**Background**

Small machine builders make CNC mills for moulds and engraving. They fit their own table, head and drives, but can't make an accurate structure themselves. They need a bare fixed-gantry milling machine frame of the 600 x 600 class: a bed for a moving table, and a bridge over it for the cutting head.

**Goals**

- Travel of 600 mm along the bed and 600 mm across it.
- Pass a table 600 mm wide with 50 mm free on each side, and leave 350 mm of height under the bridge.
- Carry 2,400 N of table and work, and a 600 N head.
- Under a 2,000 N cut in any direction, the cutter moves no more than 0.05 mm against the table.
- The two travels are square within 0.02 mm in 300 mm.
- Stand level on floors that are 8 mm out.

**Constraints**

- 120 frames a year, at a works cost of 2,500 euros or less.
- At most 1,200 mm wide, 1,400 mm long, 950 mm high and 550 kg. A crane lifts the frame whole.
- Builders fit size 25 profile rails (23 mm wide) under the table and size 20 rails (20 mm wide) on the bridge. Hole pitches differ by make. Ball screws are 25 mm, in size 20 support blocks.
- The table's bearing blocks span 560 mm along the travel. The saddle is 250 mm wide. The cutter stands 200 mm ahead of the head's rail face and reaches 185 mm below the bridge; the head's slide hangs below the bridge too.
- Indoor workshops with chips and oil mist. Builders paint the frame in their own colours.
- We have sheet cutting and bending, welding, turning, large-table milling, grinding and assembly. Nearby suppliers offer iron and aluminium casting, forging, extrusion, plastics, heat treatment, coating and standard parts.

The designer's answer:

**Stiffness decides, not strength**

The cut is only 2,000 N, but the cutter hangs far from whatever holds it. A push along the bed acts 185 mm below the bridge. With a bridge 240 mm high, that is 185 + 120 = 305 mm below its middle, so it twists the bridge with 2,000 x 0.305 = 610 N m. All of that has to cost less than 0.05 mm at the cutter.

The feet see weight only, because the cut closes on itself through the frame. At the 550 kg limit the total is 5,400 + 2,400 + 600 = 8,400 N. On a poor floor two feet may take all of it, 4,200 N each.

**Cast iron, in four large pieces**

Welded steel would be stiffer for the same walls. But a closed bridge with inner bulkheads would have to be cut, fitted, welded and straightened 120 times a year. Sand casting pays for the patterns once, and the cost aim settles it: bed, two columns and beam are grey iron, stress relieved before machining.

Both columns have the same outside, symmetrical about mid width, so one outside pattern serves both and only the cores are handed.

**Ears instead of a wide bed**

A 600 mm table with 50 mm a side needs at least 700 mm between the columns. I take 716 mm. Columns 160 mm wide then reach 1,036 mm overall.

A bed of that width over its whole length would add about 2 x 160 x 965 mm of deck. At 25 mm thick that is 56 kg of iron, before any walls. So the bed is 720 mm wide, with an ear 275 mm long on each side where a column stands.

Its length follows from the table: 600 mm of travel plus 560 mm of blocks is 1,160 mm, and the bed and its rails are 1,240 mm.

**A bed that resists twist**

Each side of the bed is a closed girder, 136 mm wide. Its walls are 15 and 16 mm, its roof 20 mm and its floor 16 mm. By 4A²/Σ(s/t), it is some 35 times stiffer in twist than the same section without a floor, before the core holes are counted. Two of its five ribs line up with the ears' end walls.

The middle of the deck has an opening of about 345 x 1,010 mm. The table's ball nut dips into it, and it saves 345 x 1,010 x 25 mm of iron, or 63 kg. The 115 mm of deck left at each end carries the screw's support blocks on shallow ground seats.

The rails lie just inside the girders, on deck that overhangs the wall. If one block took all 2,400 N of weight and the whole cut, the moment would be 4,400 N x 19.5 mm. Over 60 mm of the 25 mm deck that gives 14 MPa, which is low for this iron, whose grade stands for 250 MPa in tension.

**Columns deep at the foot, slim at the top**

A column 265 mm deep to the top would stand 155 mm ahead of the beam's rail face. At the end of its travel the saddle reaches 425 mm from the middle, and the columns begin at 358 mm, so a slide of that width hanging below the beam would hit them. A column 140 mm deep all the way down would leave its foot screws only 60 mm apart along the bed.

So the front is straight for 90 mm and then sweeps back in a 210 mm radius to a 140 mm top. If the sweep started at 180 mm, the front would stand 85 mm ahead of the rail face at 230 mm above the bed, where the cutter ends. At full travel a slide wider than 116 mm would then have to hang further forward than that. From 90 mm, the front stands 37 mm ahead there, behind the beam's lower lip at 40 mm, which any slide has to clear. The foot screws stand 185 mm apart.

The low start puts 90 mm of slim column in place of deep. With the saddle at its end, the near column takes 84% of an upward cut 240 mm ahead of it, or 400 N m. That adds about 400,000 x 90/(110,000 x 2.5 x 10⁷) x 240 = 0.003 mm at the cutter. Cuts along and across bend the column least at this height. The walls are 20 mm, which gives the slim part a twist constant of about 1.1 x 10⁶ mm⁴. With 15 mm even the deep part would have only 1.0 x 10⁶.

The inner side is open, with two pockets and an upright rib between them. A closed column would be stiffer, but there would be no way in to the screw that holds the joint's inner front corner.

**A closed box for the beam**

The box is 240 mm high and 145 mm deep, 35 mm of it behind the columns. Its face is 25 mm thick behind the rails, its back 14 mm, its roof 24 mm and its floor 22 mm. That gives a twist constant of about 8 x 10⁷ mm⁴. Half the 610 N m goes to each side over 358 mm, which moves the cutter about 0.01 mm. With the back left open, the constant falls to about 2 x 10⁶ mm⁴. The movement would then be over 0.3 mm if the ends could warp freely.

Six bulkheads back the rails. The lower lip reaches forward, so the beam sits on the column's full depth.

The saddle needs 600 + 250 = 850 mm, so the rails are 900 mm long. They end 24 mm short of the screw heads in the lower lip.

**Seats for other people's rails**

Every rail butts on a ground shoulder. The table's seats are 32 mm wide, which leaves 9 mm beside a 23 mm rail for wedge clamps. The beam's rails butt against ledges 3.5 mm high. Rail holes differ by make, so the seats stay undrilled and the builder drills through the rails. That also serves the cost, as does leaving the iron oiled and unpainted.

**Joints that can be reached and set square**

Foot screws driven from above would have no straight way in, because the column's sloping front lies over the front pair. Instead, four M16 screws come up through each ear, which is open below. At 180 N m each pulls about 180/(0.2 x 0.016) = 56 kN. Friction at 0.15 then holds over 30 kN per column against a 2 kN cut.

Six M12 screws hold the beam to each column. Four go down through holes in its roof, one through the lower lip, and one comes up from the column's open side.

Dowels locate each joint, with one of each pair in a slot. The front dowels differ by 15 mm between left and right, so a column fits only its own ear. Each column's top dowel is held within 0.05 mm over its foot. Across 868 mm that is 0.017 mm in 300 mm, and the dowels' play lets the gantry be tapped true.

**Six feet**

Nothing on the frame is driven; only the feet move. Each is an M20 x 1.5 screw with a ball end in a loose pad, locked by a thin nut. Under 4,200 N, with friction of 0.15, it turns at about 13 N m. The fine thread holds itself.

Without a stop, a foot could be turned right out and drop the frame on a hand. So each screw has a neck and a collar above its thread, and an 8 mm pin, pressed in from the bed's flank, catches the collar while 30 mm of thread is still in the iron. The frame's weight pushes the collar away from the pin, so only a spanner loads the stop. At 500 MPa the pin's 50 mm² hold 25 kN, but the 11 mm neck gives first. The pin catches the collar on one side, 7.5 mm off the axis, so 5 kN puts 5,000/95 + 5,000 x 7.5/131 = 340 MPa into the neck, about where C45 yields. By then the spanner needs some 15 N m more, twice its usual pull. Forced beyond that, the neck bends, but 20 turns of thread still hold the foot. The middle pins go in through a hole in each ear's wall. A thread in the pin's end lets it be pulled if a foot has to come out.

**What casting and machining ask**

Bed and beam are cast with their rail faces down, so dirt floats away from them. Walls have 1 to 1.5 degrees of draft, and milled faces carry 5 mm of stock. Holes of 40 and 56 mm hold the cores and let the sand out. Only seats, shoulders and joint faces are ground. The levelling screws and pads are turned from C45 bar. The other screws, nuts, washers, dowels and stop pins are bought.

**Assembly and service**

The feet go into the bed, and then their stop pins. The bed goes on its feet on a stand that leaves the ears free from below, and is levelled. Dowels, columns and M16 screws follow, then the beam. The gantry is tapped square before the final tightening. On the floor, the M16 need a ratchet under the ear.

There are no cables or hoses. A flat pad on each column's back can take the builder's duct.

**Check against the brief**

- **Travel:** met. The table uses 1,160 of 1,240 mm, the saddle 850 of 900 mm. A slide that clears the beam's lower lip clears the columns too.
- **Clearance:** met, with 58 mm a side and 415 mm of height above the bed.
- **Weights carried:** met; the deck's stress is 14 MPa with the cut added, and the head weighs under a third of the cut that the beam and columns take. Upward, that cut bends the slim column at only 400,000 x 70/(2.5 x 10⁷) = 1.1 MPa.
- **Stiffness:** missed on estimate, and to be tested. I expect up to 0.050 mm across, 0.048 mm along and 0.054 mm upward, the last with the saddle at its end. There is no margin, and the builder's rails, table and head will add their own give. Before release the columns' walls, and if need be the beam's, must be thickened further to bring the frame well below 0.05 mm, within the 85 kg left under the mass limit; the iron adds cost. Whether that makes enough room for the builder's parts is open and must be settled with the buyer: 800 mm of a 25 mm ball screw alone stretches about 0.02 mm under the cut.
- **Squareness:** to be tested on every frame.
- **Levelling:** met. The range is 10.7 mm, and 8 mm down the nut still has 8.5 mm of thread.
- **Size:** met, at 1,080 x 1,240 x 825 mm with the feet fully out.
- **Mass:** 425 to 465 kg by estimate before the walls are thickened further, inside the limit; to be weighed.
- **Lifting:** met. Four M16 threads in the flanks take 1 t rings, with sling legs of 1.5 m or more. If two rings carry all 550 kg, each sees about 300 kg.
- **Rails and screws:** met, but the builder must drill. The shoulders suit 23 and 20 mm rails, and the screws' blocks have 115 mm of deck at each end and 90 mm of beam past each rail end. The table needs a carrier 45 mm high to pass over its screw's blocks.
- **Workshop:** met for the frame, as chips and oil mist don't harm iron or steel. The builder degreases and paints the castings, and covers the rails and screws.
- **Cost:** not costed, so the 2,500 euros aren't shown to be met. One column pattern, short ears, undrilled seats and bare iron serve it. Before release the castings, with the thicker walls, must be quoted at 120 frames a year, and the milling, grinding and assembly hours priced.

The stiffness is the one known miss, and the cost is still open. How much thicker the walls must be has to be worked out with a new estimate of the whole frame, and the model doesn't have that extra iron yet.

design.py (build123d, millimetres) builds the pieces and their assembly, and ends with product, the parts list, where each made piece names the folder of its shop programs. Its other words: bodies: what moves as one, the first standing still; joins: how the copies of a body hold; joints: a tree, each at 0 in the pose drawn; after: joints that move first; holds_by: the pair that keeps a setting, or hand, or load; stops: copies that meet at the end of a range; order: each copy with the way it comes from, and how far; show: about six seconds of the product at work; carries: the load of its use; yearly: how many are made in a year; spec: the ratings, loads, sizes and flows of such a product; tolerances: datums, sizes and fits that matter, by piece.

FILE: design.py
"""Bare cast-iron frame of a 600 x 600 fixed-gantry CNC mill: bed, two columns and crossbeam on six levelling feet."""

import functools
import itertools
import math

from build123d import *


# Castings: grey iron 250, stress relieved at 550 C by the foundry; rail seats and joint faces are ground last. Their edges, broken 0.3 by hand, are drawn sharp
DRAFT, POCKET_DRAFT = 1, 1.5  # degrees
STOCK = 5  # on the faces that are milled
EDGE_R, ROOT_R = 3, 5
CELL_R = 12  # corners of the hidden hollows
RIB = 12
DRILL_POINT, HEX_CHAMFER = 118, 30  # degrees
LEAD_IN = 0.5  # at the mouths of tapped and reamed holes
GROOVE_W, GROOVE_DEPTH = 2.5, 0.5  # at the foot of each rail's shoulder, for the wheel's and the rail's corner

# Bed: its origin is the middle of its underside
BED_W, BED_L, BED_H = 720, 1240, 120
DECK = 25
OPENING_W, OPENING_L, OPENING_R = 345, 1010, 25
Y_SEAT_PITCH, Y_SEAT_W, Y_SEAT_DEPTH = 400, 32, 3  # each HGR25 rail, 23 wide, butts on its seat's outer shoulder, with wedge clamps in the 9 beside it
DRIVE_SEAT_W = 130  # on both ends of the deck, parallel to the rail seats: the Y screw's BF20 block in front, its BK20 block and motor bracket behind
DRIVE_SEAT_DEPTH = 0.5
EAR_SPAN, EAR_FRONT, EAR_L = 1040, -20, 275
EAR_DECK = 28
BED_WALL, END_WALL = 15, 20
LONG_WALL_X, LONG_WALL = 224, 16  # inner face and thickness
ROOF, FLOOR, FLOOR_Z = 20, 16, 6  # each side girder is a box closed against twist: two thicknesses and the floor's recess
FLOOR_HOLE_D, RIB_HOLE_D, RIB_HOLE_X = 40, 40, 266  # the girders' cores pass through these
FOOT_X, FOOT_END_Y, FOOT_BOSS_D = 330, 470, 44
RELIEF_FRONT, RELIEF_L, RELIEF_RAMP = -420, 380, 20  # an arch in each flank's skirt, below the girder's floor
HOIST_YS, HOIST_Z, HOIST_THREAD = (-FOOT_END_Y, 590), 88, 30  # M16 for four swivel hoist rings of 1 t in any direction, on sling legs of 1.5 m or more
HOIST_SEAT, HOIST_SEAT_DEPTH, HOIST_SEAT_R = 38, 3, 12.5  # a square flat for each ring's base, which is 36 across
HOIST_BOSS_X = 335  # in the girder's rear corner; the front thread lies in a foot's boss
CLAMP_D, CLAMP_HEAD_D, CLAMP_HEAD_DEPTH = 6.6, 18, 10  # holes by which a casting is screwed down for milling
EAR_BACK = EAR_FRONT + EAR_L
EAR_MID = EAR_FRONT + EAR_L / 2
BAY_W, BAY_L = BED_W / 2 - BED_WALL - LONG_WALL_X - LONG_WALL, BED_L - 2 * END_WALL
BAY_X, BAY_H = LONG_WALL_X + LONG_WALL + BAY_W / 2, BED_H - ROOF - FLOOR - FLOOR_Z
EAR_RIB_YS = (EAR_FRONT + BED_WALL - RIB / 2, EAR_BACK - BED_WALL + RIB / 2)
RIB_YS = (-FOOT_END_Y, (EAR_RIB_YS[0] - FOOT_END_Y) / 2, *EAR_RIB_YS, FOOT_END_Y)
FOOT_YS = (-FOOT_END_Y, EAR_MID, FOOT_END_Y)
FLOOR_HOLE_YS = [(a + b) / 2 for a, b in itertools.pairwise(sorted({-BED_L / 2, *RIB_YS, *FOOT_YS, BED_L / 2}))]
FEET = [(side * FOOT_X, y) for y in FOOT_YS for side in (-1, 1)]
HOIST_X = BED_W / 2 - HOIST_SEAT_DEPTH
HOISTS = [(side, y) for y in HOIST_YS for side in (-1, 1)]
Y_SHOULDER = (Y_SEAT_PITCH + Y_SEAT_W) / 2

# Columns: the origin is the middle of the foot's rear edge; the right one's pockets open toward -x
COLUMN_GAP = 716
COLUMN_W, COLUMN_H = 160, 415
COLUMN_FOOT_DEPTH, COLUMN_TOP_DEPTH = 265, 140
COLUMN_SETBACK = 5  # from the ear's edges
BLOCK_H, FLARE_R = 90, 210  # at the cutter's height the flare is already behind the beam's lower lip, so a slide that clears the lip clears the column
COLUMN_WALL, COLUMN_RIB, COLUMN_FOOT_PLATE, POCKET_R = 20, 20, 25, 8
COLUMN_TOP_PLATE = 40
NECK_Z, NECK_RIB, NECK_WALL = 230, 8, 10  # from this height up to the top plate, rib and back wall thicken by so much
SEAM_W, SEAM_H = 4, 1  # the parting seam down the flare
DUCT_PAD_W, DUCT_PAD_L, DUCT_PAD_H, DUCT_PAD_Z = 130, 280, 12, 165  # on the back: vises hold the casting by it, and it later takes the cable duct
COLUMN_X = (COLUMN_GAP + COLUMN_W) / 2
COLUMN_BACK = EAR_BACK - COLUMN_SETBACK
FLARE_Y = -COLUMN_TOP_DEPTH - FLARE_R
FLARE_Z = BLOCK_H + math.sqrt(FLARE_R**2 - (FLARE_Y + COLUMN_FOOT_DEPTH) ** 2)

# Beam: its origin is the middle of the milled underside's rear edge
BEAM_L, BEAM_H = 1080, 240
BEAM_BOX = 110  # from the face to the columns' back
BACK_DEPTH, BACK_REBATE = 35, 15  # the box runs on behind the columns; its two rebates take the vises' jaws
LIP, LIP_T, CHANNEL_H = 40, 17, 205
LEDGE_W, LEDGE_H = 40, 3.5  # beside each lip: an HGR20 rail, 20 wide, lies on the field and butts on the ledge's edge as its shoulder
PANEL_L, PANEL_H, PANEL_R, PANEL_DEPTH, PANEL_SLOPE = 840, 82, 20, 6, 45
STEP_L, STEP_DEPTH = 125, 5
BEAM_FACE_WALL, BEAM_FLOOR, BEAM_WALL = 25, 22, 14
BULKHEADS = 6  # they back the rails; the outer two stand over the columns' inner edges
BEAM_PAD, BEAM_ROOF = 39, 24  # the floor over each column, and the roof; under the step the roof keeps 1.5 d for screws to M12
END_HOLE_D, CORE_HOLE_D = 56, 40  # in the ends; in the bulkheads and the back
BEAD_L, BEAD_SPAN, BEAD_W, BEAD_H = 1020, 140, 16, 14  # two beads along the back, by which vises hold the casting
BEAM_DEPTH = BEAM_BOX + LIP
BEAM_MID = LIP_T + CHANNEL_H / 2
FIELD_H = CHANNEL_H - 2 * LEDGE_W
HOLLOW_DEPTH = BEAM_BOX - BEAM_FACE_WALL - BEAM_WALL
BEAM_PARTING = -BEAM_WALL - HOLLOW_DEPTH / 2
BULKHEAD_XS = [(k / (BULKHEADS - 1) - 0.5) * (COLUMN_GAP + RIB) for k in range(BULKHEADS)]
CELL_END = BEAM_L / 2 - BEAM_WALL + RIB / 2
CELLS = [((a + b) / 2, b - a - RIB) for a, b in itertools.pairwise((-CELL_END, *BULKHEAD_XS, CELL_END))]  # middle and length

# Screws and pins of the four joints, placed on the right column. The M16 are driven straight from below, in the open ear,
# with the bed's feet on an assembly stand; the M12 from above, through an access hole, with a 3/8 inch bit on a bar 250 long,
# but for the corner screw, which a ratchet reaches through the column's open side
BOLT_D, BOLT_PITCH, BOLT_L, BOLT_CLEAR, BOLT_KEY = 16, 2, 50, 18, 14  # ISO 4762 M16, class 12.9 at 180 N m, up through the ear into the column's foot
BOLT_SEAT_D, BOLT_GRIP = 26, 24  # its spot face under the ear's deck
SCREW_D, SCREW_PITCH, SCREW_CLEAR, SCREW_KEY = 12, 1.75, 14, 10  # ISO 4762 M12, class 12.9 at 90 N m, which hold the beam
BEAM_SCREW_L, LIP_SCREW_L, TOP_THREAD = 55, 35, 22  # through the beam's floor and through its lower lip, into the column's top
SCREW_SEAT_D, SCREW_GRIP, SCREW_ACCESS_D = 20, 36, 20  # spot faces in the beam's floor and under the column's top, and holes in the beam's roof and upper lip
LIP_SCREWS = [(45, -125)]  # beyond the ends of X rails 900 long, and 16 below their blocks
CORNER_SCREWS = [(-60, -96)]  # up through the column's top into the beam's face wall: it shuts the joint's inner front corner
BOLT_XS, TOP_SCREW_YS = (-48, 40), (-17, -69)
BOLT_YS = (-43, -228)  # heel and toe, so that the flare braces the column both ways
PIN_D, PIN_L = 10, 40  # m6: one dowel locates each casting, and a second in a slot clocks it
PIN_NOSE_D, PIN_NOSE_L = 7, 14  # a tapered nose finds the hole, and leaves too little straight to wedge in it
PIN_PRESS_D, PIN_SLIP_D = 9.98, 10.03  # reamed: tight below a joint, sliding above it
PIN_SEAT, PIN_ROOM = 22, 21  # depths of those two holes
PIN_SLOT_L, PIN_VENT_D = 11, 6.6  # the slot's length; the hole under each dowel, for air and a punch
PIN_PILOT_D, PIN_PILOT_PAST = 9.8, 0.5  # the hole before the reamer
REAR_PIN_Y, FRONT_PIN_Y = -40, {-1: -212, 1: -227}  # left and right differ, so that neither column seats on the other's ear
TOP_PIN_Y = -60  # off the screws' middle, so that none fits a beam that is back to front
TOP_PIN_ZONE = 0.05  # its position tolerance to the foot, which keeps X square to Y
CLAMP_YS = (-75, -130, -185)
DRIVER_HOLES = [(40, -96), (-26, -43), (18, -43)]  # in the column's top; under these and the corner screw's hole, the foot is screwed down for milling
COLUMN_EYES, BEAM_EYE_Y = [(10, -97)], -51  # M12 for DIN 580 eyes of 340 kg: one over the column's centre of mass, two in line with the beam's
EYE_SEAT_D = 34  # the beam's right eye stands in a spot face, level with the left one on the step
PIN_X = sum(BOLT_XS) / 2
FOOT_BOLTS = [(x, y) for y in BOLT_YS for x in BOLT_XS]
TOP_SCREWS = [(x, y) for y in TOP_SCREW_YS for x in BOLT_XS]
TOP_PINS = [(PIN_X, TOP_PIN_Y)]
EAR_PINS = [(side * (COLUMN_X + PIN_X), COLUMN_BACK + y) for side in (-1, 1) for y in (REAR_PIN_Y, FRONT_PIN_Y[side])]
CLAMP_HOLES = [(PIN_X, y) for y in CLAMP_YS]
COLUMN_CLAMPS = CORNER_SCREWS + DRIVER_HOLES
BEAM_EYES = [(PIN_X, BEAM_EYE_Y)]

# Levelling feet: the origin of screw and pad is on the floor
LIFT = 50  # floor to bed with the feet at full height, 1.5 d of their thread in the iron
LEVEL_D, LEVEL_PITCH, LEVEL_L, LEVEL_THREAD = 20, 1.5, 51, 42  # M20 x 1.5, and its depth in the bed
LEVEL_AF, LEVEL_HEX_H, LEVEL_CHAMFER = 30, 14, 1.2  # room for a 30 mm spanner under the one on the nut
LEVEL_RELIEF_D, LEVEL_RELIEF_W = 17.7, 4.15
NUT_H = 10  # thin nut M20 x 1.5
STOP_PIN_D, STOP_PIN_L, STOP_PRESS_D = 8, 20, 7.98  # ISO 8735, m6, pressed in from the bed's flank: it catches a collar above the screw's thread, so that no foot can be turned right out
STOP_PULL_D, STOP_PULL_PITCH, STOP_PULL_L = 5, 0.8, 8  # the thread by which the pin is pulled
STOP_Z, STOP_TIP, STOP_ACCESS_D = 46.5, 6, 12  # above the bed's underside; from the screw's axis; the hole in each ear's wall, for the middle pins
STOP_NECK_D, COLLAR_D, COLLAR_H, COLLAR_ROOM = 11, 18, 4, 66  # the collar passes through the bed's thread; the last is the depth of its hole
BALL_R, BALL_D, SPIGOT_D, SPIGOT_Z = 15, 22, 10, 6
PAD_D, PAD_H, PAD_RIM_H, PAD_TOP_D = 68, 14, 8, 34
PAD_HOLE_D, PAD_CONE_D, PAD_CONE = 11, 20, 120
PAD_RECESS_D, PAD_RECESS_H = 22, 6.5
KEEPER_D, KEEPER_PITCH, KEEPER_L, KEEPER_THREAD = 6, 1, 10, 11  # ISO 7380 M6 with a locking patch
KEEPER_HEAD_D, KEEPER_HEAD_H, KEEPER_KEY = 10.5, 3.3, 4
KEEPER_WASHER_OD, KEEPER_WASHER_ID, KEEPER_WASHER_T = 18, 6.4, 1.6  # ISO 7093 M6
CONE_SLOPE = math.radians(90 - PAD_CONE / 2)
BALL_Z = PAD_H - PAD_CONE_D / 2 * math.tan(CONE_SLOPE) + BALL_R / math.cos(CONE_SLOPE)
HEX_Z = BALL_Z - math.sqrt(BALL_R**2 - (BALL_D / 2) ** 2)
SPIGOT_TOP = BALL_Z - math.sqrt(BALL_R**2 - (SPIGOT_D / 2) ** 2)
STEM_Z = HEX_Z + LEVEL_HEX_H
LEVEL_IN = LIFT - NUT_H - STEM_Z
COLLAR_Z = LIFT + STOP_Z + STOP_PIN_D / 2
COLLAR_TOP = COLLAR_Z + COLLAR_H
LEVEL_REACH = COLLAR_TOP - STEM_Z
STOPS = [(side, y) for y in FOOT_YS for side in (-1, 1)]

BED_TOP = LIFT + BED_H
COLUMN_TOP = BED_TOP + COLUMN_H
UP = (Align.CENTER, Align.CENTER, Align.MIN)
DOWN = (Align.CENTER, Align.CENTER, Align.MAX)


def on_ears(points):
    """Points of the right column, on the bed under both columns."""
    return [(side * (COLUMN_X + x), COLUMN_BACK + y) for side in (-1, 1) for x, y in points]


def on_beam(points):
    """Points of the right column, on the beam over both columns."""
    return [(x, y - COLUMN_BACK) for x, y in on_ears(points)]


def from_above(points, z):
    return [Location((x, y, z)) for x, y in points]


def from_below(points, z):
    return [Location((x, y, z), (180, 0, 0)) for x, y in points]


def point_length(d):
    return d / 2 / math.tan(math.radians(DRILL_POINT / 2))


def tap_drill(d, pitch):
    return math.floor(10 * (d - pitch)) / 10


def drill_depth(thread, pitch):
    """The full diameter of a tapping drill goes two pitches past a blind thread."""
    return thread + 2 * pitch


def bore(*steps, mouth=0.0, pointed=True):
    """A hole from z = 0 downward through (diameter, depth) steps, with a chamfered mouth and a drill's point."""
    outline, top = [(0, 0)], 0
    for d, depth in steps:
        outline += [(d / 2 + mouth, 0), (d / 2, -mouth)] if mouth and not top else [(d / 2, -top)]
        outline.append((d / 2, -depth))
        top = depth
    outline.append((0, -top - pointed * point_length(steps[-1][0])))
    with BuildPart() as hole:
        with BuildSketch(Plane.XZ):
            Polygon(*outline, align=None)
        revolve()
    return hole.part


def tapped(d, pitch, thread, mouth=LEAD_IN):
    return bore((d, thread), (tap_drill(d, pitch), drill_depth(thread, pitch)), mouth=mouth)


def through(d, plate, mouth=0.0):
    """A hole through a cast plate and its draft."""
    return bore((d, plate + STOCK), mouth=mouth, pointed=False)


def back_faced(d, seat_d, grip):
    """A screw's hole through a cast plate, spot-faced on the far side."""
    return bore((d, grip), (seat_d, grip + STOCK), pointed=False)


def reamed(d, depth):
    return bore((d, depth), (PIN_PILOT_D, depth + PIN_PILOT_PAST), mouth=LEAD_IN)


def pin_seat(plate):
    """A dowel's tight hole, with its vent on through the plate."""
    steps = reamed(PIN_PRESS_D, PIN_SEAT)
    with BuildPart() as hole:
        add(steps)
        Cylinder(PIN_VENT_D / 2, plate + STOCK, align=DOWN)
    return hole.part


def pin_slot(depth, rotation):
    """A slot of the sliding hole's width from z = 0 downward, with its lead-in."""
    with BuildPart() as slot:
        with BuildSketch():
            SlotOverall(PIN_SLOT_L, PIN_SLIP_D, rotation=rotation)
        extrude(amount=-depth)
        with BuildSketch(Plane.XY.reverse()):
            SlotOverall(PIN_SLOT_L + 2 * LEAD_IN, PIN_SLIP_D + 2 * LEAD_IN, rotation=rotation)
        extrude(amount=LEAD_IN, taper=45)
    return slot.part


def pocket(mouth, depth, draft):
    """The sand that forms a cast pocket: drafted from its mouth, rounded at its floor."""
    with BuildPart() as sand:
        extrude(mouth, depth, taper=draft)
        floor = sand.faces().sort_by(Axis(mouth.center(), mouth.normal_at()))[-1]
        fillet(floor.edges(), ROOT_R)
    return sand.part


def bed_pockets():
    """The open hollows under the bed: one down the middle, one in each ear, and a shallow one under each girder."""
    rim = Plane.XY.offset(-STOCK)
    with BuildSketch(rim) as middle:
        RectangleRounded(2 * LONG_WALL_X, BAY_L, CELL_R)
    with BuildSketch(rim) as ear:
        with Locations((BED_W / 2, EAR_MID)):
            RectangleRounded((EAR_SPAN - BED_W) / 2 - BED_WALL, EAR_L - 2 * BED_WALL, CELL_R, align=(Align.MIN, Align.CENTER))
    right = [pocket(ear.sketch.face(), STOCK + BED_H - EAR_DECK, POCKET_DRAFT), pocket(girder_plan(rim)[0], STOCK + FLOOR_Z, POCKET_DRAFT)]
    return [pocket(middle.sketch.face(), STOCK + BED_H - DECK, POCKET_DRAFT), *right, *(sand.mirror(Plane.YZ) for sand in right)]


def girder_plan(plane, rib_ys=(), bosses=()):
    """The room between the right girder's walls, round the bosses and between the ribs."""
    with BuildSketch(plane) as plan:
        with Locations((BAY_X, 0)):
            Rectangle(BAY_W, BAY_L)
        for y in rib_ys:
            with Locations((BAY_X, y)):
                Rectangle(BAY_W, RIB, mode=Mode.SUBTRACT)
        with Locations(*[(FOOT_X, y) for y in FOOT_YS], *bosses):
            Circle(FOOT_BOSS_D / 2, mode=Mode.SUBTRACT)
        fillet(plan.vertices(), CELL_R)
    return plan.sketch.faces()


def floor_holes():
    """The right girder's seven core holes, on the inside of its floor."""
    with BuildSketch(Plane.XY.offset(FLOOR_Z + FLOOR).reverse()) as holes:
        with Locations([(BAY_X - ROOT_R, -y) for y in FLOOR_HOLE_YS]):
            Circle(FLOOR_HOLE_D / 2)
    return holes.sketch


@functools.cache
def girder_hollow():
    """The room inside the right girder: six bays, joined through five ribs and open through the floor."""
    middle = Plane.XY.offset(BED_H - ROOF - BAY_H / 2)
    halves = [pocket(bay, BAY_H / 2, DRAFT) for bay in girder_plan(middle, RIB_YS, [(HOIST_BOSS_X, HOIST_YS[1])])]
    holes = floor_holes()
    with BuildPart() as hollow:
        add(halves)
        mirror(about=middle)
        with Locations(middle * Location((RIB_HOLE_X, 0, 0), (90, 0, 0))):
            Cylinder(RIB_HOLE_D / 2, 2 * FLOOR_HOLE_YS[-1])
        extrude(holes, FLOOR, taper=POCKET_DRAFT)
    return hollow.part


@functools.cache
def bed_body():
    """The bed's outside as cast, deck down: two side girders, joined by the end walls and the deck, and two ears."""
    hollows = bed_pockets()
    with BuildPart() as body:
        with BuildSketch(Plane.XY.offset(BED_H + STOCK).reverse()) as plan:
            Rectangle(BED_W, BED_L)
            with Locations((0, -EAR_MID)):
                Rectangle(EAR_SPAN, EAR_L)
            fillet(plan.vertices(), ROOT_R)
        extrude(amount=BED_H + 2 * STOCK, taper=DRAFT)
        add(hollows, mode=Mode.SUBTRACT)
        # The long opening, into which the table's ball nut and its bracket dip
        with BuildSketch(Plane.XY.offset(BED_H - DECK)):
            RectangleRounded(OPENING_W, OPENING_L, OPENING_R)
        extrude(amount=DECK + STOCK, taper=DRAFT, mode=Mode.SUBTRACT)
        # The arch in each flank's skirt
        with BuildSketch(Plane.YZ.offset(BAY_X), Plane.YZ.offset(-BAY_X - BAY_W)) as relief:
            with Locations((RELIEF_FRONT + RELIEF_L / 2, -STOCK)):
                Trapezoid(RELIEF_L, FLOOR_Z + STOCK, RELIEF_RAMP, align=(Align.CENTER, Align.MIN))
            fillet(relief.vertices().group_by(Axis.Y)[-1], CELL_R)
        extrude(amount=BAY_W, mode=Mode.SUBTRACT)
    return body.part


def make_bed():
    body, hollow = bed_body(), girder_hollow()
    bolt_hole = back_faced(BOLT_CLEAR, BOLT_SEAT_D, BOLT_GRIP)
    pin_hole = pin_seat(EAR_DECK)
    clamp_head, clamp_hole = bore((CLAMP_HEAD_D, CLAMP_HEAD_DEPTH)), bore((CLAMP_D, EAR_DECK))
    foot_hole = bore((LEVEL_D, LEVEL_THREAD), (tap_drill(LEVEL_D, LEVEL_PITCH), COLLAR_ROOM), mouth=LEAD_IN)
    hoist_hole = tapped(BOLT_D, BOLT_PITCH, HOIST_THREAD)
    with BuildPart() as bed:
        add(body)
        add([hollow, hollow.mirror(Plane.YZ)], mode=Mode.SUBTRACT)
        # Deck, ears and underside milled flat; two rail seats sunk into the deck
        Box(EAR_SPAN, BED_L, BED_H, align=UP, mode=Mode.INTERSECT)
        with BuildSketch(Plane.XY.offset(BED_H)):
            with GridLocations(Y_SEAT_PITCH, 0, 2, 1):
                Rectangle(Y_SEAT_W, BED_L)
        extrude(amount=-Y_SEAT_DEPTH, mode=Mode.SUBTRACT)
        # The groove at each seat's outer shoulder
        with BuildSketch(Plane.XY.offset(BED_H - Y_SEAT_DEPTH)):
            with GridLocations(2 * Y_SHOULDER - GROOVE_W, 0, 2, 1):
                Rectangle(GROOVE_W, BED_L)
        extrude(amount=-GROOVE_DEPTH, mode=Mode.SUBTRACT)
        # The Y drive's seats, one at each end of the opening
        with Locations((0, 0, BED_H)):
            Box(DRIVE_SEAT_W, BED_L, DRIVE_SEAT_DEPTH, align=DOWN, mode=Mode.SUBTRACT)
        # The columns' bolts and pins
        with Locations(from_above(on_ears(FOOT_BOLTS), BED_H)):
            add(bolt_hole, mode=Mode.SUBTRACT)
        with Locations(from_above(EAR_PINS, BED_H)):
            add(pin_hole, mode=Mode.SUBTRACT)
        # Holes for clamping, feet and hoist rings
        with Locations(from_above(on_ears(CLAMP_HOLES), BED_H)):
            add(clamp_head, mode=Mode.SUBTRACT)
            add(clamp_hole, mode=Mode.SUBTRACT)
        with Locations(from_below(FEET, 0)):
            add(foot_hole, mode=Mode.SUBTRACT)
        # The feet's stop pins, the middle two reached through the ears' walls
        with Locations([Location((side * FOOT_X, y, STOP_Z), (0, side * 90, 0)) for side, y in STOPS]):
            Cylinder(STOP_PRESS_D / 2, BED_W / 2 - FOOT_X + STOCK, align=UP, mode=Mode.SUBTRACT)
        with Locations([Location((side * EAR_SPAN / 2, EAR_MID, STOP_Z), (0, side * 90, 0)) for side in (-1, 1)]):
            Cylinder(STOP_ACCESS_D / 2, 2 * BED_WALL, align=DOWN, mode=Mode.SUBTRACT)
        with BuildSketch(Plane.XY.offset(HOIST_Z)):
            with Locations([(side * (HOIST_X + HOIST_SEAT_R), y) for side, y in HOISTS]):
                SlotCenterToCenter(HOIST_SEAT, 2 * HOIST_SEAT_R, rotation=90)
        extrude(amount=HOIST_SEAT / 2, both=True, mode=Mode.SUBTRACT)
        with Locations([Location((side * HOIST_X, y, HOIST_Z), (0, side * 90, 0)) for side, y in HOISTS]):
            add(hoist_hole, mode=Mode.SUBTRACT)
    return bed.part


def flare_height(y, radius=FLARE_R):
    """Where an arc about the flare's centre passes y."""
    return FLARE_Z - math.sqrt(radius**2 - (y - FLARE_Y) ** 2)


@functools.cache
def column_body():
    """A column's outside as cast, parted at mid width: a square block, a concave flare and a slim top."""
    front, top = -COLUMN_FOOT_DEPTH - STOCK, COLUMN_H + STOCK
    knee, neck = (front, flare_height(front)), (-COLUMN_TOP_DEPTH, FLARE_Z)
    with BuildPart() as body:
        with BuildSketch(Plane.YZ):
            with BuildLine():
                Polyline(neck, (-COLUMN_TOP_DEPTH, top), (0, top), (0, -STOCK), (front, -STOCK), knee)
                RadiusArc(knee, neck, -FLARE_R)
            make_face()
        extrude(amount=COLUMN_W / 2, taper=DRAFT)
        fillet(body.faces().sort_by(Axis.X)[-1].edges(), EDGE_R)
        # Duct pad
        with BuildSketch(Plane.XZ.offset(-DUCT_PAD_H).rotated((0, 0, -DRAFT))):
            with Locations((0, DUCT_PAD_Z)):
                SlotOverall(DUCT_PAD_L, DUCT_PAD_W, rotation=90)
            split(bisect_by=Plane.YZ)
        extrude(amount=DUCT_PAD_H + COLUMN_WALL, dir=(0, -1, 0))
        fillet([edge for edge in body.edges(Select.NEW) if edge.center().X > EDGE_R], EDGE_R)
        mirror(about=Plane.YZ)
        # The seam that the mould's parting leaves down the flare
        with BuildSketch(Plane(origin=(0, *knee), x_dir=(1, 0, 0), z_dir=(0, FLARE_Z - knee[1], knee[0] - FLARE_Y))):
            RectangleRounded(SEAM_W, 2 * SEAM_H, 0.8 * SEAM_H)
        revolve(axis=Axis((0, FLARE_Y, FLARE_Z), (1, 0, 0)), revolution_arc=math.degrees(math.acos((knee[0] - FLARE_Y) / FLARE_R)))
    return body.part


def column_mouths():
    """The mouths of the two pockets on the right column's inner side, with the upright rib between them."""
    inner_r = FLARE_R + COLUMN_WALL
    front, rib = COLUMN_WALL - COLUMN_FOOT_DEPTH, -COLUMN_TOP_DEPTH
    knee, peak = (front, flare_height(front, inner_r)), (rib, flare_height(rib, inner_r))
    near, far, ceiling = rib + COLUMN_RIB, -COLUMN_WALL, COLUMN_H - COLUMN_TOP_PLATE
    with BuildSketch(Plane.YZ.offset(-COLUMN_W / 2)) as mouths:
        with BuildLine():
            Polyline(peak, (rib, COLUMN_FOOT_PLATE), (front, COLUMN_FOOT_PLATE), knee)
            RadiusArc(knee, peak, -inner_r)
        make_face()
        Polygon((near, COLUMN_FOOT_PLATE), (far, COLUMN_FOOT_PLATE), (far, NECK_Z), (far - NECK_WALL, ceiling), (near + NECK_RIB, ceiling), (near, NECK_Z), align=None)
        fillet(mouths.vertices(), POCKET_R)
    return mouths.sketch.faces()


def column_pockets():
    return [pocket(mouth, COLUMN_W - COLUMN_WALL, DRAFT) for mouth in column_mouths()]


def column(side):
    """A right-handed column, with the dowel slot of that side."""
    body, hollows = column_body(), column_pockets()
    foot_hole = through(BOLT_D, COLUMN_FOOT_PLATE, LEAD_IN)
    slip_hole, slot = through(PIN_SLIP_D, COLUMN_FOOT_PLATE, LEAD_IN), pin_slot(COLUMN_FOOT_PLATE + STOCK, rotation=90)
    top_hole, corner_hole = tapped(SCREW_D, SCREW_PITCH, TOP_THREAD), back_faced(SCREW_CLEAR, SCREW_SEAT_D, SCREW_GRIP)
    press_hole = pin_seat(COLUMN_TOP_PLATE)
    clamp_hole, driver_hole = through(CLAMP_D, COLUMN_FOOT_PLATE), through(SCREW_CLEAR, COLUMN_TOP_PLATE)
    with BuildPart() as casting:
        add(body)
        add(hollows, mode=Mode.SUBTRACT)
        # Foot, top and the block's front machined flat
        with Locations((0, -COLUMN_FOOT_DEPTH, 0)):
            Box(COLUMN_W, COLUMN_FOOT_DEPTH + DUCT_PAD_H, COLUMN_H, align=(Align.CENTER, Align.MIN, Align.MIN), mode=Mode.INTERSECT)
        # Holes in the foot
        with Locations(from_below(FOOT_BOLTS, 0)):
            add(foot_hole, mode=Mode.SUBTRACT)
        with Locations(from_below(COLUMN_CLAMPS, 0)):
            add(clamp_hole, mode=Mode.SUBTRACT)
        with Locations(from_below([(PIN_X, REAR_PIN_Y)], 0)):
            add(slip_hole, mode=Mode.SUBTRACT)
        with Locations(from_below([(PIN_X, FRONT_PIN_Y[side])], 0)):
            add(slot, mode=Mode.SUBTRACT)
        # Holes in the top
        with Locations(from_above(TOP_SCREWS + LIP_SCREWS + COLUMN_EYES, COLUMN_H)):
            add(top_hole, mode=Mode.SUBTRACT)
        with Locations(from_above(CORNER_SCREWS, COLUMN_H)):
            add(corner_hole, mode=Mode.SUBTRACT)
        with Locations(from_above(DRIVER_HOLES, COLUMN_H)):
            add(driver_hole, mode=Mode.SUBTRACT)
        with Locations(from_above(TOP_PINS, COLUMN_H)):
            add(press_hole, mode=Mode.SUBTRACT)
    return casting.part


def make_right_column():
    return column(side=1)


def make_left_column():
    right_handed = column(side=-1)
    with BuildPart() as left:
        add(right_handed)
        mirror(about=Plane.YZ, mode=Mode.REPLACE)
    return left.part


def beam_plane(y):
    """A plane across the beam's depth that looks forward; its axes are the beam's x and z."""
    return Plane.XZ.offset(-y)


@functools.cache
def beam_body():
    """The beam's outside as cast, face down and parted through its hollow."""
    front, seat = -BEAM_DEPTH - STOCK, -BEAM_BOX - LEDGE_H - STOCK
    low, high = LIP_T + STOCK, LIP_T + CHANNEL_H - STOCK
    lean = (seat - front) * math.tan(math.radians(POCKET_DRAFT))
    with BuildPart() as body:
        with BuildSketch(beam_plane(BEAM_PARTING)):
            with Locations((0, -STOCK)):
                RectangleRounded(BEAM_L, BEAM_H + STOCK, EDGE_R, align=(Align.CENTER, Align.MIN))
        extrude(amount=BEAM_PARTING - front, both=True, taper=DRAFT)
        split(bisect_by=beam_plane(BACK_DEPTH))
        # The back's two rebates
        with BuildSketch(Plane.YZ) as rebates:
            for edge, way in ((0, 1), (BEAM_H, -1)):
                root, outside = edge + way * BACK_REBATE, edge - way * STOCK
                Polygon((0, outside), (0, root), (BACK_DEPTH, root + way * BACK_DEPTH * math.tan(math.radians(DRAFT))), (BACK_DEPTH, outside), align=None)
            fillet(rebates.vertices().group_by(Axis.X)[0].sort_by(Axis.Y)[1:3], EDGE_R)
        extrude(amount=BEAM_L / 2, both=True, mode=Mode.SUBTRACT)
        fillet(body.faces().sort_by(Axis.Y)[-1].edges(), EDGE_R)
        # The channel between the lips
        with BuildSketch(Plane.YZ) as channel:
            Polygon((front, low), (seat, low + lean), (seat, high - lean), (front, high), align=None)
            fillet(channel.vertices().group_by(Axis.X)[-1], ROOT_R)
        extrude(amount=BEAM_L / 2, both=True, mode=Mode.SUBTRACT)
        # The sunk panel, which stays as cast
        with BuildSketch(beam_plane(seat).reverse()):
            spread = (-BEAM_BOX - seat) * math.tan(math.radians(PANEL_SLOPE))
            with Locations((0, -BEAM_MID)):
                RectangleRounded(PANEL_L + 2 * spread, PANEL_H + 2 * spread, PANEL_R + spread)
        extrude(amount=PANEL_DEPTH - BEAM_BOX - seat, taper=PANEL_SLOPE, mode=Mode.SUBTRACT)
        fillet(body.faces(Select.LAST).sort_by(Axis.Y)[-1].edges(), ROOT_R)
        # Beads
        with BuildSketch(beam_plane(BACK_DEPTH).reverse()):
            with Locations((0, -BEAM_MID)), GridLocations(0, BEAD_SPAN - BEAD_W, 1, 2):
                SlotOverall(BEAD_L, BEAD_W)
        extrude(amount=BEAD_H, taper=DRAFT)
        back = body.faces().filter_by(Axis.Y).sort_by(SortBy.AREA)[-1]
        fillet([edge for root in back.inner_wires() for edge in root.edges()], EDGE_R)
    return body.part


def beam_windows():
    """The seven core holes, on the inside of the beam's back."""
    with BuildSketch(beam_plane(BACK_DEPTH - BEAM_WALL).reverse()) as windows:
        with Locations([(x, -BEAM_MID) for x, _ in CELLS]):
            Circle(CORE_HOLE_D / 2)
    return windows.sketch


@functools.cache
def beam_hollow():
    """The room inside the beam: seven cells, joined through six bulkheads, open at the back and at both ends."""
    floors = [BEAM_PAD, *[BEAM_FLOOR] * (BULKHEADS - 1), BEAM_PAD]
    with BuildSketch(beam_plane(BEAM_PARTING)) as cells:
        for (x, length), floor in zip(CELLS, floors):
            with Locations((x, floor)):
                RectangleRounded(length, BEAM_H - BEAM_ROOF - floor, CELL_R, align=(Align.CENTER, Align.MIN))
    with BuildSketch(beam_plane(BEAM_PARTING).reverse()) as backs:
        for (x, length), floor in zip(CELLS, floors):
            low, high = max(floor, BACK_REBATE + BEAM_WALL), BEAM_H - BACK_REBATE - BEAM_WALL
            with Locations((x, -low)):
                RectangleRounded(length, high - low, CELL_R, align=(Align.CENTER, Align.MAX))
    halves = [pocket(cell, HOLLOW_DEPTH / 2, DRAFT) for cell in cells.sketch.faces()]
    rears = [pocket(back, HOLLOW_DEPTH / 2 + BACK_DEPTH, DRAFT) for back in backs.sketch.faces()]
    windows = beam_windows()
    with BuildPart() as hollow:
        add(halves)
        mirror(about=beam_plane(BEAM_PARTING))
        add(rears)
        with Locations(Location((0, BEAM_PARTING, BEAM_MID), (0, 90, 0))):
            Cylinder(CORE_HOLE_D / 2, BEAM_L)
        with Locations([Location((side * BEAM_L / 2, BEAM_PARTING, BEAM_MID), (0, side * 90, 0)) for side in (-1, 1)]):
            Cylinder(END_HOLE_D / 2, 2 * BEAM_WALL, align=DOWN)
        extrude(windows, BEAM_WALL, taper=POCKET_DRAFT)
    return hollow.part


def make_beam():
    body, hollow = beam_body(), beam_hollow()
    screw_hole, lip_hole = back_faced(SCREW_CLEAR, SCREW_SEAT_D, SCREW_GRIP), through(SCREW_CLEAR, LIP_T)
    access_hole = through(SCREW_ACCESS_D, BEAM_ROOF + STOCK)
    eye_hole, corner_hole = through(SCREW_D, BEAM_ROOF, LEAD_IN), tapped(SCREW_D, SCREW_PITCH, TOP_THREAD)
    pin_hole = reamed(PIN_SLIP_D, PIN_ROOM)
    slot = pin_slot(PIN_ROOM + PIN_PILOT_PAST, rotation=0)
    with BuildPart() as beam:
        add(body)
        add(hollow, mode=Mode.SUBTRACT)
        # Underside and the lips' fronts milled flat
        with Locations((0, -BEAM_DEPTH, 0)):
            Box(BEAM_L, BEAM_DEPTH + BACK_DEPTH + BEAD_H, BEAM_H, align=(Align.CENTER, Align.MIN, Align.MIN), mode=Mode.INTERSECT)
        # The face between the lips: two ledges, and between them the field that takes the rails and the X screw's bearing blocks
        with BuildSketch(beam_plane(-BEAM_BOX - LEDGE_H)):
            with Locations((0, BEAM_MID)):
                Rectangle(BEAM_L, CHANNEL_H)
        extrude(amount=LIP, mode=Mode.SUBTRACT)
        with BuildSketch(beam_plane(-BEAM_BOX)):
            with Locations((0, BEAM_MID)):
                Rectangle(BEAM_L, FIELD_H)
        extrude(amount=LEDGE_H, mode=Mode.SUBTRACT)
        # The groove at each ledge
        with BuildSketch(beam_plane(-BEAM_BOX)):
            with Locations((0, BEAM_MID)), GridLocations(0, FIELD_H - GROOVE_W, 1, 2):
                Rectangle(BEAM_L, GROOVE_W)
        extrude(amount=-GROOVE_DEPTH, mode=Mode.SUBTRACT)
        # The step in the top at the left end
        with Locations((-BEAM_L / 2, 0, BEAM_H)):
            Box(STEP_L, BEAM_DEPTH, STEP_DEPTH, align=(Align.MIN, Align.MAX, Align.MAX), mode=Mode.SUBTRACT)
        with Locations(from_below(on_beam(LIP_SCREWS), 0)):
            add(lip_hole, mode=Mode.SUBTRACT)
        # The columns' screws and pins
        with Locations(from_below(on_beam(TOP_SCREWS), 0)):
            add(screw_hole, mode=Mode.SUBTRACT)
        with Locations(from_below(on_beam(CORNER_SCREWS), 0)):
            add(corner_hole, mode=Mode.SUBTRACT)
        with Locations(from_above(on_beam(TOP_SCREWS + LIP_SCREWS), BEAM_H)):
            add(access_hole, mode=Mode.SUBTRACT)
        with Locations(from_below(on_beam(TOP_PINS)[:1], 0)):
            add(pin_hole, mode=Mode.SUBTRACT)
        with Locations(from_below(on_beam(TOP_PINS)[1:], 0)):
            add(slot, mode=Mode.SUBTRACT)
        # Threads for the lifting eyes
        with Locations(from_above(on_beam(BEAM_EYES)[1:], BEAM_H)):
            Cylinder(EYE_SEAT_D / 2, STEP_DEPTH, align=DOWN, mode=Mode.SUBTRACT)
        with Locations(from_above(on_beam(BEAM_EYES), BEAM_H - STEP_DEPTH)):
            add(eye_hole, mode=Mode.SUBTRACT)
    return beam.part


def hexagon(across_flats, height):
    """A hexagon standing on z = 0, its corners chamfered at both ends."""
    flat, corner = across_flats / 2, across_flats / math.sqrt(3)
    drop = (corner - flat) * math.tan(math.radians(HEX_CHAMFER))
    with BuildPart() as head:
        with BuildSketch(Plane.XZ):
            Polygon((0, 0), (flat, 0), (corner, drop), (corner, height - drop), (flat, height), (0, height), align=None)
        revolve()
        with BuildSketch():
            RegularPolygon(flat, 6, major_radius=False)
        extrude(amount=height, mode=Mode.INTERSECT)
    return head.part


def make_levelling_screw():
    head = hexagon(LEVEL_AF, LEVEL_HEX_H)
    keeper_hole = tapped(KEEPER_D, KEEPER_PITCH, KEEPER_THREAD, mouth=0)
    top, neck = STEM_Z + LEVEL_L, STEM_Z + LEVEL_RELIEF_W
    with BuildPart() as screw:
        with Locations((0, 0, HEX_Z)):
            add(head)
        # Threaded stem with its relief, and above it the neck and collar for the stop pin
        with BuildSketch(Plane.XZ):
            Polygon((0, STEM_Z), (LEVEL_RELIEF_D / 2, STEM_Z), (LEVEL_RELIEF_D / 2, neck), (LEVEL_D / 2, neck), (LEVEL_D / 2, top - LEVEL_CHAMFER), (LEVEL_D / 2 - LEVEL_CHAMFER, top), (STOP_NECK_D / 2, top), (STOP_NECK_D / 2, COLLAR_Z), (COLLAR_D / 2, COLLAR_Z), (COLLAR_D / 2, COLLAR_TOP), (0, COLLAR_TOP), align=None)
        revolve()
        # Ball end and the spigot that passes through the pad
        with BuildSketch(Plane.XZ):
            with BuildLine():
                Polyline((BALL_D / 2, HEX_Z), (0, HEX_Z), (0, SPIGOT_Z), (SPIGOT_D / 2 - LEAD_IN, SPIGOT_Z), (SPIGOT_D / 2, SPIGOT_Z + LEAD_IN), (SPIGOT_D / 2, SPIGOT_TOP))
                RadiusArc((SPIGOT_D / 2, SPIGOT_TOP), (BALL_D / 2, HEX_Z), -BALL_R)
            make_face()
        revolve()
        with Locations(from_below([(0, 0)], SPIGOT_Z)):
            add(keeper_hole, mode=Mode.SUBTRACT)
    return screw.part


def make_foot_pad():
    cone_z = PAD_H - (PAD_CONE_D - PAD_HOLE_D) / 2 * math.tan(CONE_SLOPE)
    with BuildPart() as pad:
        with BuildSketch(Plane.XZ):
            Polygon((0, 0), (PAD_D / 2 - LEAD_IN, 0), (PAD_D / 2, LEAD_IN), (PAD_D / 2, PAD_RIM_H), (PAD_TOP_D / 2, PAD_H), (0, PAD_H), align=None)
        revolve()
        Cylinder(PAD_HOLE_D / 2, PAD_H, align=UP, mode=Mode.SUBTRACT)
        Cylinder(PAD_RECESS_D / 2, PAD_RECESS_H, align=UP, mode=Mode.SUBTRACT)
        with Locations((0, 0, cone_z)):
            Cone(PAD_HOLE_D / 2, PAD_CONE_D / 2, PAD_H - cone_z, align=UP, mode=Mode.SUBTRACT)
    return pad.part


def make_lock_nut():
    blank = hexagon(LEVEL_AF, NUT_H)
    with BuildPart() as nut:
        add(blank)
        Hole(LEVEL_D / 2)
    return nut.part


def socket_screw(d, length, key):
    """ISO 4762: a head 1.5 d across and d high."""
    with BuildPart() as screw:
        Cylinder(0.75 * d, d, align=UP)
        chamfer(screw.edges().sort_by(Axis.Z)[-1], 0.1 * d)
        Cylinder(d / 2, length, align=DOWN)
        chamfer(screw.edges().sort_by(Axis.Z)[0], LEAD_IN)
        with BuildSketch(Plane.XY.offset(d)):
            RegularPolygon(key / 2, 6, major_radius=False)
        extrude(amount=-0.55 * d, mode=Mode.SUBTRACT)
    return screw.part


def make_foot_bolt():
    return socket_screw(BOLT_D, BOLT_L, BOLT_KEY)


def make_beam_screw():
    return socket_screw(SCREW_D, BEAM_SCREW_L, SCREW_KEY)


def make_lip_screw():
    return socket_screw(SCREW_D, LIP_SCREW_L, SCREW_KEY)


def make_keeper_screw():
    with BuildPart() as screw:
        with BuildSketch(Plane.XZ):
            with BuildLine():
                rim, crown = (KEEPER_HEAD_D / 2, LEAD_IN), (KEEPER_KEY * 0.6, KEEPER_HEAD_H)
                Polyline(crown, (0, KEEPER_HEAD_H), (0, -KEEPER_L), (KEEPER_D / 2, -KEEPER_L), (KEEPER_D / 2, 0), (KEEPER_HEAD_D / 2, 0), rim)
                RadiusArc(rim, crown, -KEEPER_D)
            make_face()
        revolve()
        with BuildSketch(Plane.XY.offset(KEEPER_HEAD_H)):
            RegularPolygon(KEEPER_KEY / 2, 6, major_radius=False)
        extrude(amount=-KEEPER_KEY / 2, mode=Mode.SUBTRACT)
    return screw.part


def make_keeper_washer():
    with BuildPart() as ring:
        Cylinder(KEEPER_WASHER_OD / 2, KEEPER_WASHER_T, align=UP)
        Hole(KEEPER_WASHER_ID / 2)
    return ring.part


def make_dowel_pin():
    with BuildPart() as pin:
        Cylinder(PIN_D / 2, PIN_L - PIN_NOSE_L, align=UP)
        chamfer(pin.edges().sort_by(Axis.Z)[0], 0.1 * PIN_D)
        with Locations((0, 0, PIN_L)):
            Cone(PIN_D / 2, PIN_NOSE_D / 2, PIN_NOSE_L, align=DOWN)
        chamfer(pin.edges().sort_by(Axis.Z)[-1], LEAD_IN)
    return pin.part


def make_stop_pin():
    pull_hole = tapped(STOP_PULL_D, STOP_PULL_PITCH, STOP_PULL_L, mouth=0)
    with BuildPart() as pin:
        Cylinder(STOP_PIN_D / 2, STOP_PIN_L, align=UP)
        chamfer(pin.edges().filter_by(GeomType.CIRCLE), LEAD_IN)
        with Locations((0, 0, STOP_PIN_L)):
            add(pull_hole, mode=Mode.SUBTRACT)
    return pin.part


if __name__ == "__main__":
    level_screw, pad, nut = make_levelling_screw(), make_foot_pad(), make_lock_nut()
    keeper, keeper_washer = make_keeper_screw(), make_keeper_washer()
    foot_bolt, pin, stop_pin = make_foot_bolt(), make_dowel_pin(), make_stop_pin()
    beam_screw, lip_screw = make_beam_screw(), make_lip_screw()
    assembly = Compound(children=[
        Location((0, 0, LIFT)) * make_bed(),  # Bed-1
        Location((-COLUMN_X, COLUMN_BACK, BED_TOP)) * make_left_column(),  # Left column-1
        Location((COLUMN_X, COLUMN_BACK, BED_TOP)) * make_right_column(),  # Right column-1
        Location((0, COLUMN_BACK, COLUMN_TOP)) * make_beam(),  # Beam-1
        *[place * pin for place in from_above(EAR_PINS, BED_TOP - PIN_SEAT)],  # Dowel pin
        *[place * pin for place in from_above(on_ears(TOP_PINS), COLUMN_TOP - PIN_SEAT)],  # Dowel pin
        *[place * foot_bolt for place in from_below(on_ears(FOOT_BOLTS), BED_TOP - BOLT_GRIP)],  # Foot bolt
        *[place * beam_screw for place in from_above(on_ears(TOP_SCREWS), COLUMN_TOP + SCREW_GRIP)],  # Beam screw
        *[place * beam_screw for place in from_below(on_ears(CORNER_SCREWS), COLUMN_TOP - SCREW_GRIP)],  # Beam screw
        *[place * lip_screw for place in from_above(on_ears(LIP_SCREWS), COLUMN_TOP + LIP_T)],  # Lip screw
        *[place * level_screw for place in from_above(FEET, 0)],  # Levelling screw
        *[place * pad for place in from_above(FEET, 0)],  # Foot pad
        *[place * nut for place in from_above(FEET, LIFT - NUT_H)],  # Lock nut
        *[Location((side * (FOOT_X + STOP_TIP), y, LIFT + STOP_Z), (0, side * 90, 0)) * stop_pin for side, y in STOPS],  # Stop pin
        *[place * keeper_washer for place in from_below(FEET, SPIGOT_Z)],  # Keeper washer
        *[place * keeper for place in from_below(FEET, SPIGOT_Z - KEEPER_WASHER_T)],  # Keeper screw
    ])


def copies(name, first, last):
    return [f"{name}-{k}" for k in range(first, last + 1)]


def turns(travel):
    """Degrees of a levelling screw or its nut for so many millimetres."""
    return 360 * travel / LEVEL_PITCH


FOOT_NUMBERS = range(1, len(FEET) + 1)
FOOT_PIECES = ("Levelling screw", "Keeper washer", "Keeper screw")
ABOVE, BELOW = [0, 0, 1], [0, 0, -1]
CUTTER = [0, COLUMN_BACK - BEAM_BOX - 200, COLUMN_TOP - 185]  # ahead of the beam's face and below its underside

# The frame is bare. Rails, ball screws, table, saddle, spindle, motors and wiring come with the builder's
# fit-out, so it has no drives and no cables; all that moves on it is set by spanner. Their seats are ground and are
# drilled at fit-out. Bed and beam are set on the grinder by their dowel holes, so the dowels stand the X shoulders
# nearly square to the Y shoulders; the gantry is tapped true within their play before its screws are tightened.
# The Y screw runs 34 above the deck, and the table passes over its bearing blocks and motor bracket on a carrier 45 high.
product = {
    "name": "CNC gantry machine frame",
    "yearly": 120,
    "pieces": {
        "Bed": {"folder": "bed", "material": "cast iron", "finish": "cast iron",
                "threads": [{"male": False, "d": LEVEL_D, "pitch": LEVEL_PITCH, "from": [x, y, 0], "to": [x, y, LEVEL_THREAD]} for x, y in FEET]},
        "Left column": {"folder": "left_column", "material": "cast iron", "finish": "cast iron"},
        "Right column": {"folder": "right_column", "material": "cast iron", "finish": "cast iron"},
        "Beam": {"folder": "beam", "material": "cast iron", "finish": "cast iron"},
        "Levelling screw": {"folder": "levelling_screw", "material": "steel C45", "finish": "blackened steel",
                            "threads": [{"male": True, "d": LEVEL_D, "pitch": LEVEL_PITCH, "from": [0, 0, STEM_Z + LEVEL_RELIEF_W], "to": [0, 0, STEM_Z + LEVEL_L]}]},
        "Foot pad": {"folder": "foot_pad", "material": "steel C45", "finish": "blackened steel"},
        "Lock nut": {"bought": "ISO4035 M20x1.5"},
        "Keeper screw": {"bought": "ISO7380 M6x10"},
        "Keeper washer": {"bought": "ISO 7093 large washer M6", "material": "steel", "finish": "zinc steel", "grams": 2.8},
        "Foot bolt": {"bought": "ISO4762 M16x50", "finish": "blackened steel"},
        "Beam screw": {"bought": "ISO4762 M12x55", "finish": "blackened steel"},
        "Lip screw": {"bought": "ISO4762 M12x35", "finish": "blackened steel"},
        "Dowel pin": {"bought": "taper-nose dowel pin 10 m6 x 40, hardened and ground", "material": "steel", "finish": "steel", "grams": 22},
        "Stop pin": {"bought": "ISO 8735 pull-out dowel pin 8 m6 x 20, hardened and ground", "material": "steel", "finish": "steel", "grams": 6.4},
    },
    "bodies": {
        "frame": ["Bed-1", "Left column-1", "Right column-1", "Beam-1"],
        **{f"foot {k}": [f"{name}-{k}" for name in FOOT_PIECES] for k in FOOT_NUMBERS},
        **{f"pad {k}": [f"Foot pad-{k}"] for k in FOOT_NUMBERS},
        **{f"nut {k}": [f"Lock nut-{k}"] for k in FOOT_NUMBERS},
    },
    "joins": [
        *[[pin, "Bed-1", "press"] for pin in copies("Dowel pin", 1, 4)],
        ["Dowel pin-5", "Left column-1", "press"],
        ["Dowel pin-6", "Right column-1", "press"],
        *[[pin, "Bed-1", "press"] for pin in copies("Stop pin", 1, len(FEET))],
    ],
    "joints": [
        # The range ends with 1.5 d of thread in the iron, where the stop pin catches the screw's collar
        *[{"name": f"level {k}", "type": "screw", "on": "frame", "moves": f"foot {k}", "at": [x, y, LIFT], "axis": ABOVE, "pitch": LEVEL_PITCH,
           "range": [0, turns(LEVEL_IN)], "after": {f"lock {k}": -turns(LEVEL_IN)}, "holds_by": [f"Lock nut-{k}", "Bed-1"]} for k, (x, y) in enumerate(FEET, 1)],
        *[{"name": f"lock {k}", "type": "screw", "on": f"foot {k}", "moves": f"nut {k}", "at": [x, y, LIFT], "axis": ABOVE, "pitch": LEVEL_PITCH,
           "range": [-turns(LEVEL_IN), 0]} for k, (x, y) in enumerate(FEET, 1)],
        *[{"name": f"swivel {k}", "type": "hinge", "on": f"foot {k}", "moves": f"pad {k}", "at": [x, y, PAD_H], "axis": ABOVE} for k, (x, y) in enumerate(FEET, 1)],
    ],
    # Each column's top dowel stands true over its foot's dowel hole
    "tolerances": {
        name: {"datums": [[0, -COLUMN_TOP_DEPTH, 0], [side * PIN_X, REAR_PIN_Y, COLUMN_FOOT_PLATE / 2]],
               "features": [{"at": [side * PIN_X, TOP_PIN_Y, COLUMN_H - PIN_SEAT / 2], "size": "H7", "position": TOP_PIN_ZONE}]}
        for name, side in (("Left column", -1), ("Right column", 1))
    },
    "stops": [
        *[{"joint": f"lock {k}", "at": 0, "between": [f"Lock nut-{k}", "Bed-1"]} for k in FOOT_NUMBERS],
        *[{"joint": f"level {k}", "at": 0, "between": [f"Levelling screw-{k}", f"Stop pin-{k}"]} for k in FOOT_NUMBERS],
    ],
    "order": [
        {"put": ["Bed-1"]},
        *[step for k in FOOT_NUMBERS for step in (
            {"group": f"foot {k}", "steps": [
                {"put": [f"Levelling screw-{k}"]},
                {"put": [f"Lock nut-{k}"], "from": ABOVE, "travel": LEVEL_REACH},
                {"put": [f"Foot pad-{k}"], "from": BELOW, "travel": PAD_H},
                {"put": [f"Keeper washer-{k}"], "from": BELOW, "travel": PAD_H},
                {"put": [f"Keeper screw-{k}"], "from": BELOW, "travel": 2 * KEEPER_L},
            ]},
            {"put": [f"@foot {k}"], "from": BELOW, "travel": LEVEL_REACH},
        )],
        *[{"put": [f"Stop pin-{k}" for k in FOOT_NUMBERS if FEET[k - 1][0] * side > 0], "from": [side, 0, 0], "travel": EAR_SPAN / 2 - FOOT_X} for side in (-1, 1)],
        {"put": copies("Dowel pin", 1, 4), "from": ABOVE, "travel": PIN_L},
        {"put": ["Left column-1", "Right column-1"], "from": ABOVE, "travel": PIN_L},
        {"put": copies("Foot bolt", 1, 2 * len(FOOT_BOLTS)), "from": BELOW, "travel": BED_H + BOLT_L},
        {"put": copies("Dowel pin", 5, 6), "from": ABOVE, "travel": PIN_L},
        {"put": ["Beam-1"], "from": ABOVE, "travel": PIN_L},
        {"put": copies("Beam screw", 1, 2 * len(TOP_SCREWS)), "from": ABOVE, "travel": BEAM_H + BEAM_SCREW_L},
        *[{"put": [f"Beam screw-{k}"], "path": [[0, 0, -BEAM_SCREW_L - SCREW_D], [way * COLUMN_W / 2, 0, 0]]} for k, way in ((9, 1), (10, -1))],
        {"put": copies("Lip screw", 1, 2), "from": ABOVE, "travel": BEAM_H + LIP_SCREW_L},
    ],
    "show": [
        {"move": {f"lock {k}": -turns(LEVEL_IN) for k in FOOT_NUMBERS}, "seconds": 1},
        *[{"move": {f"{joint} {k}": way * turns(LEVEL_IN) * (k in free) for k in FOOT_NUMBERS for joint, way in (("level", 1), ("swivel", -1))}, "seconds": 1}
          for free in ((2, 3, 6), (), (1, 4, 5), ())],
        {"move": {f"lock {k}": 0 for k in FOOT_NUMBERS}, "seconds": 1},
    ],
    # Table and work on the bed; saddle, slide and spindle on the beam
    "carries": [{"on": ["Bed-1"], "newtons": 2400}, {"on": ["Beam-1"], "newtons": 600}],
    "spec": {
        "size": [BEAM_L, BED_L, COLUMN_TOP + BEAM_H],
        "grams": 425000,
        "mates": [["Bed-1", "M16"], ["Beam-1", "M12"]],
        # The cut, along each axis, at the cutter
        "loads": [{"on": "Beam-1", "newtons": 2000, "way": way, "at": CUTTER} for way in ([1, 0, 0], [0, 1, 0], ABOVE)],
    },
}
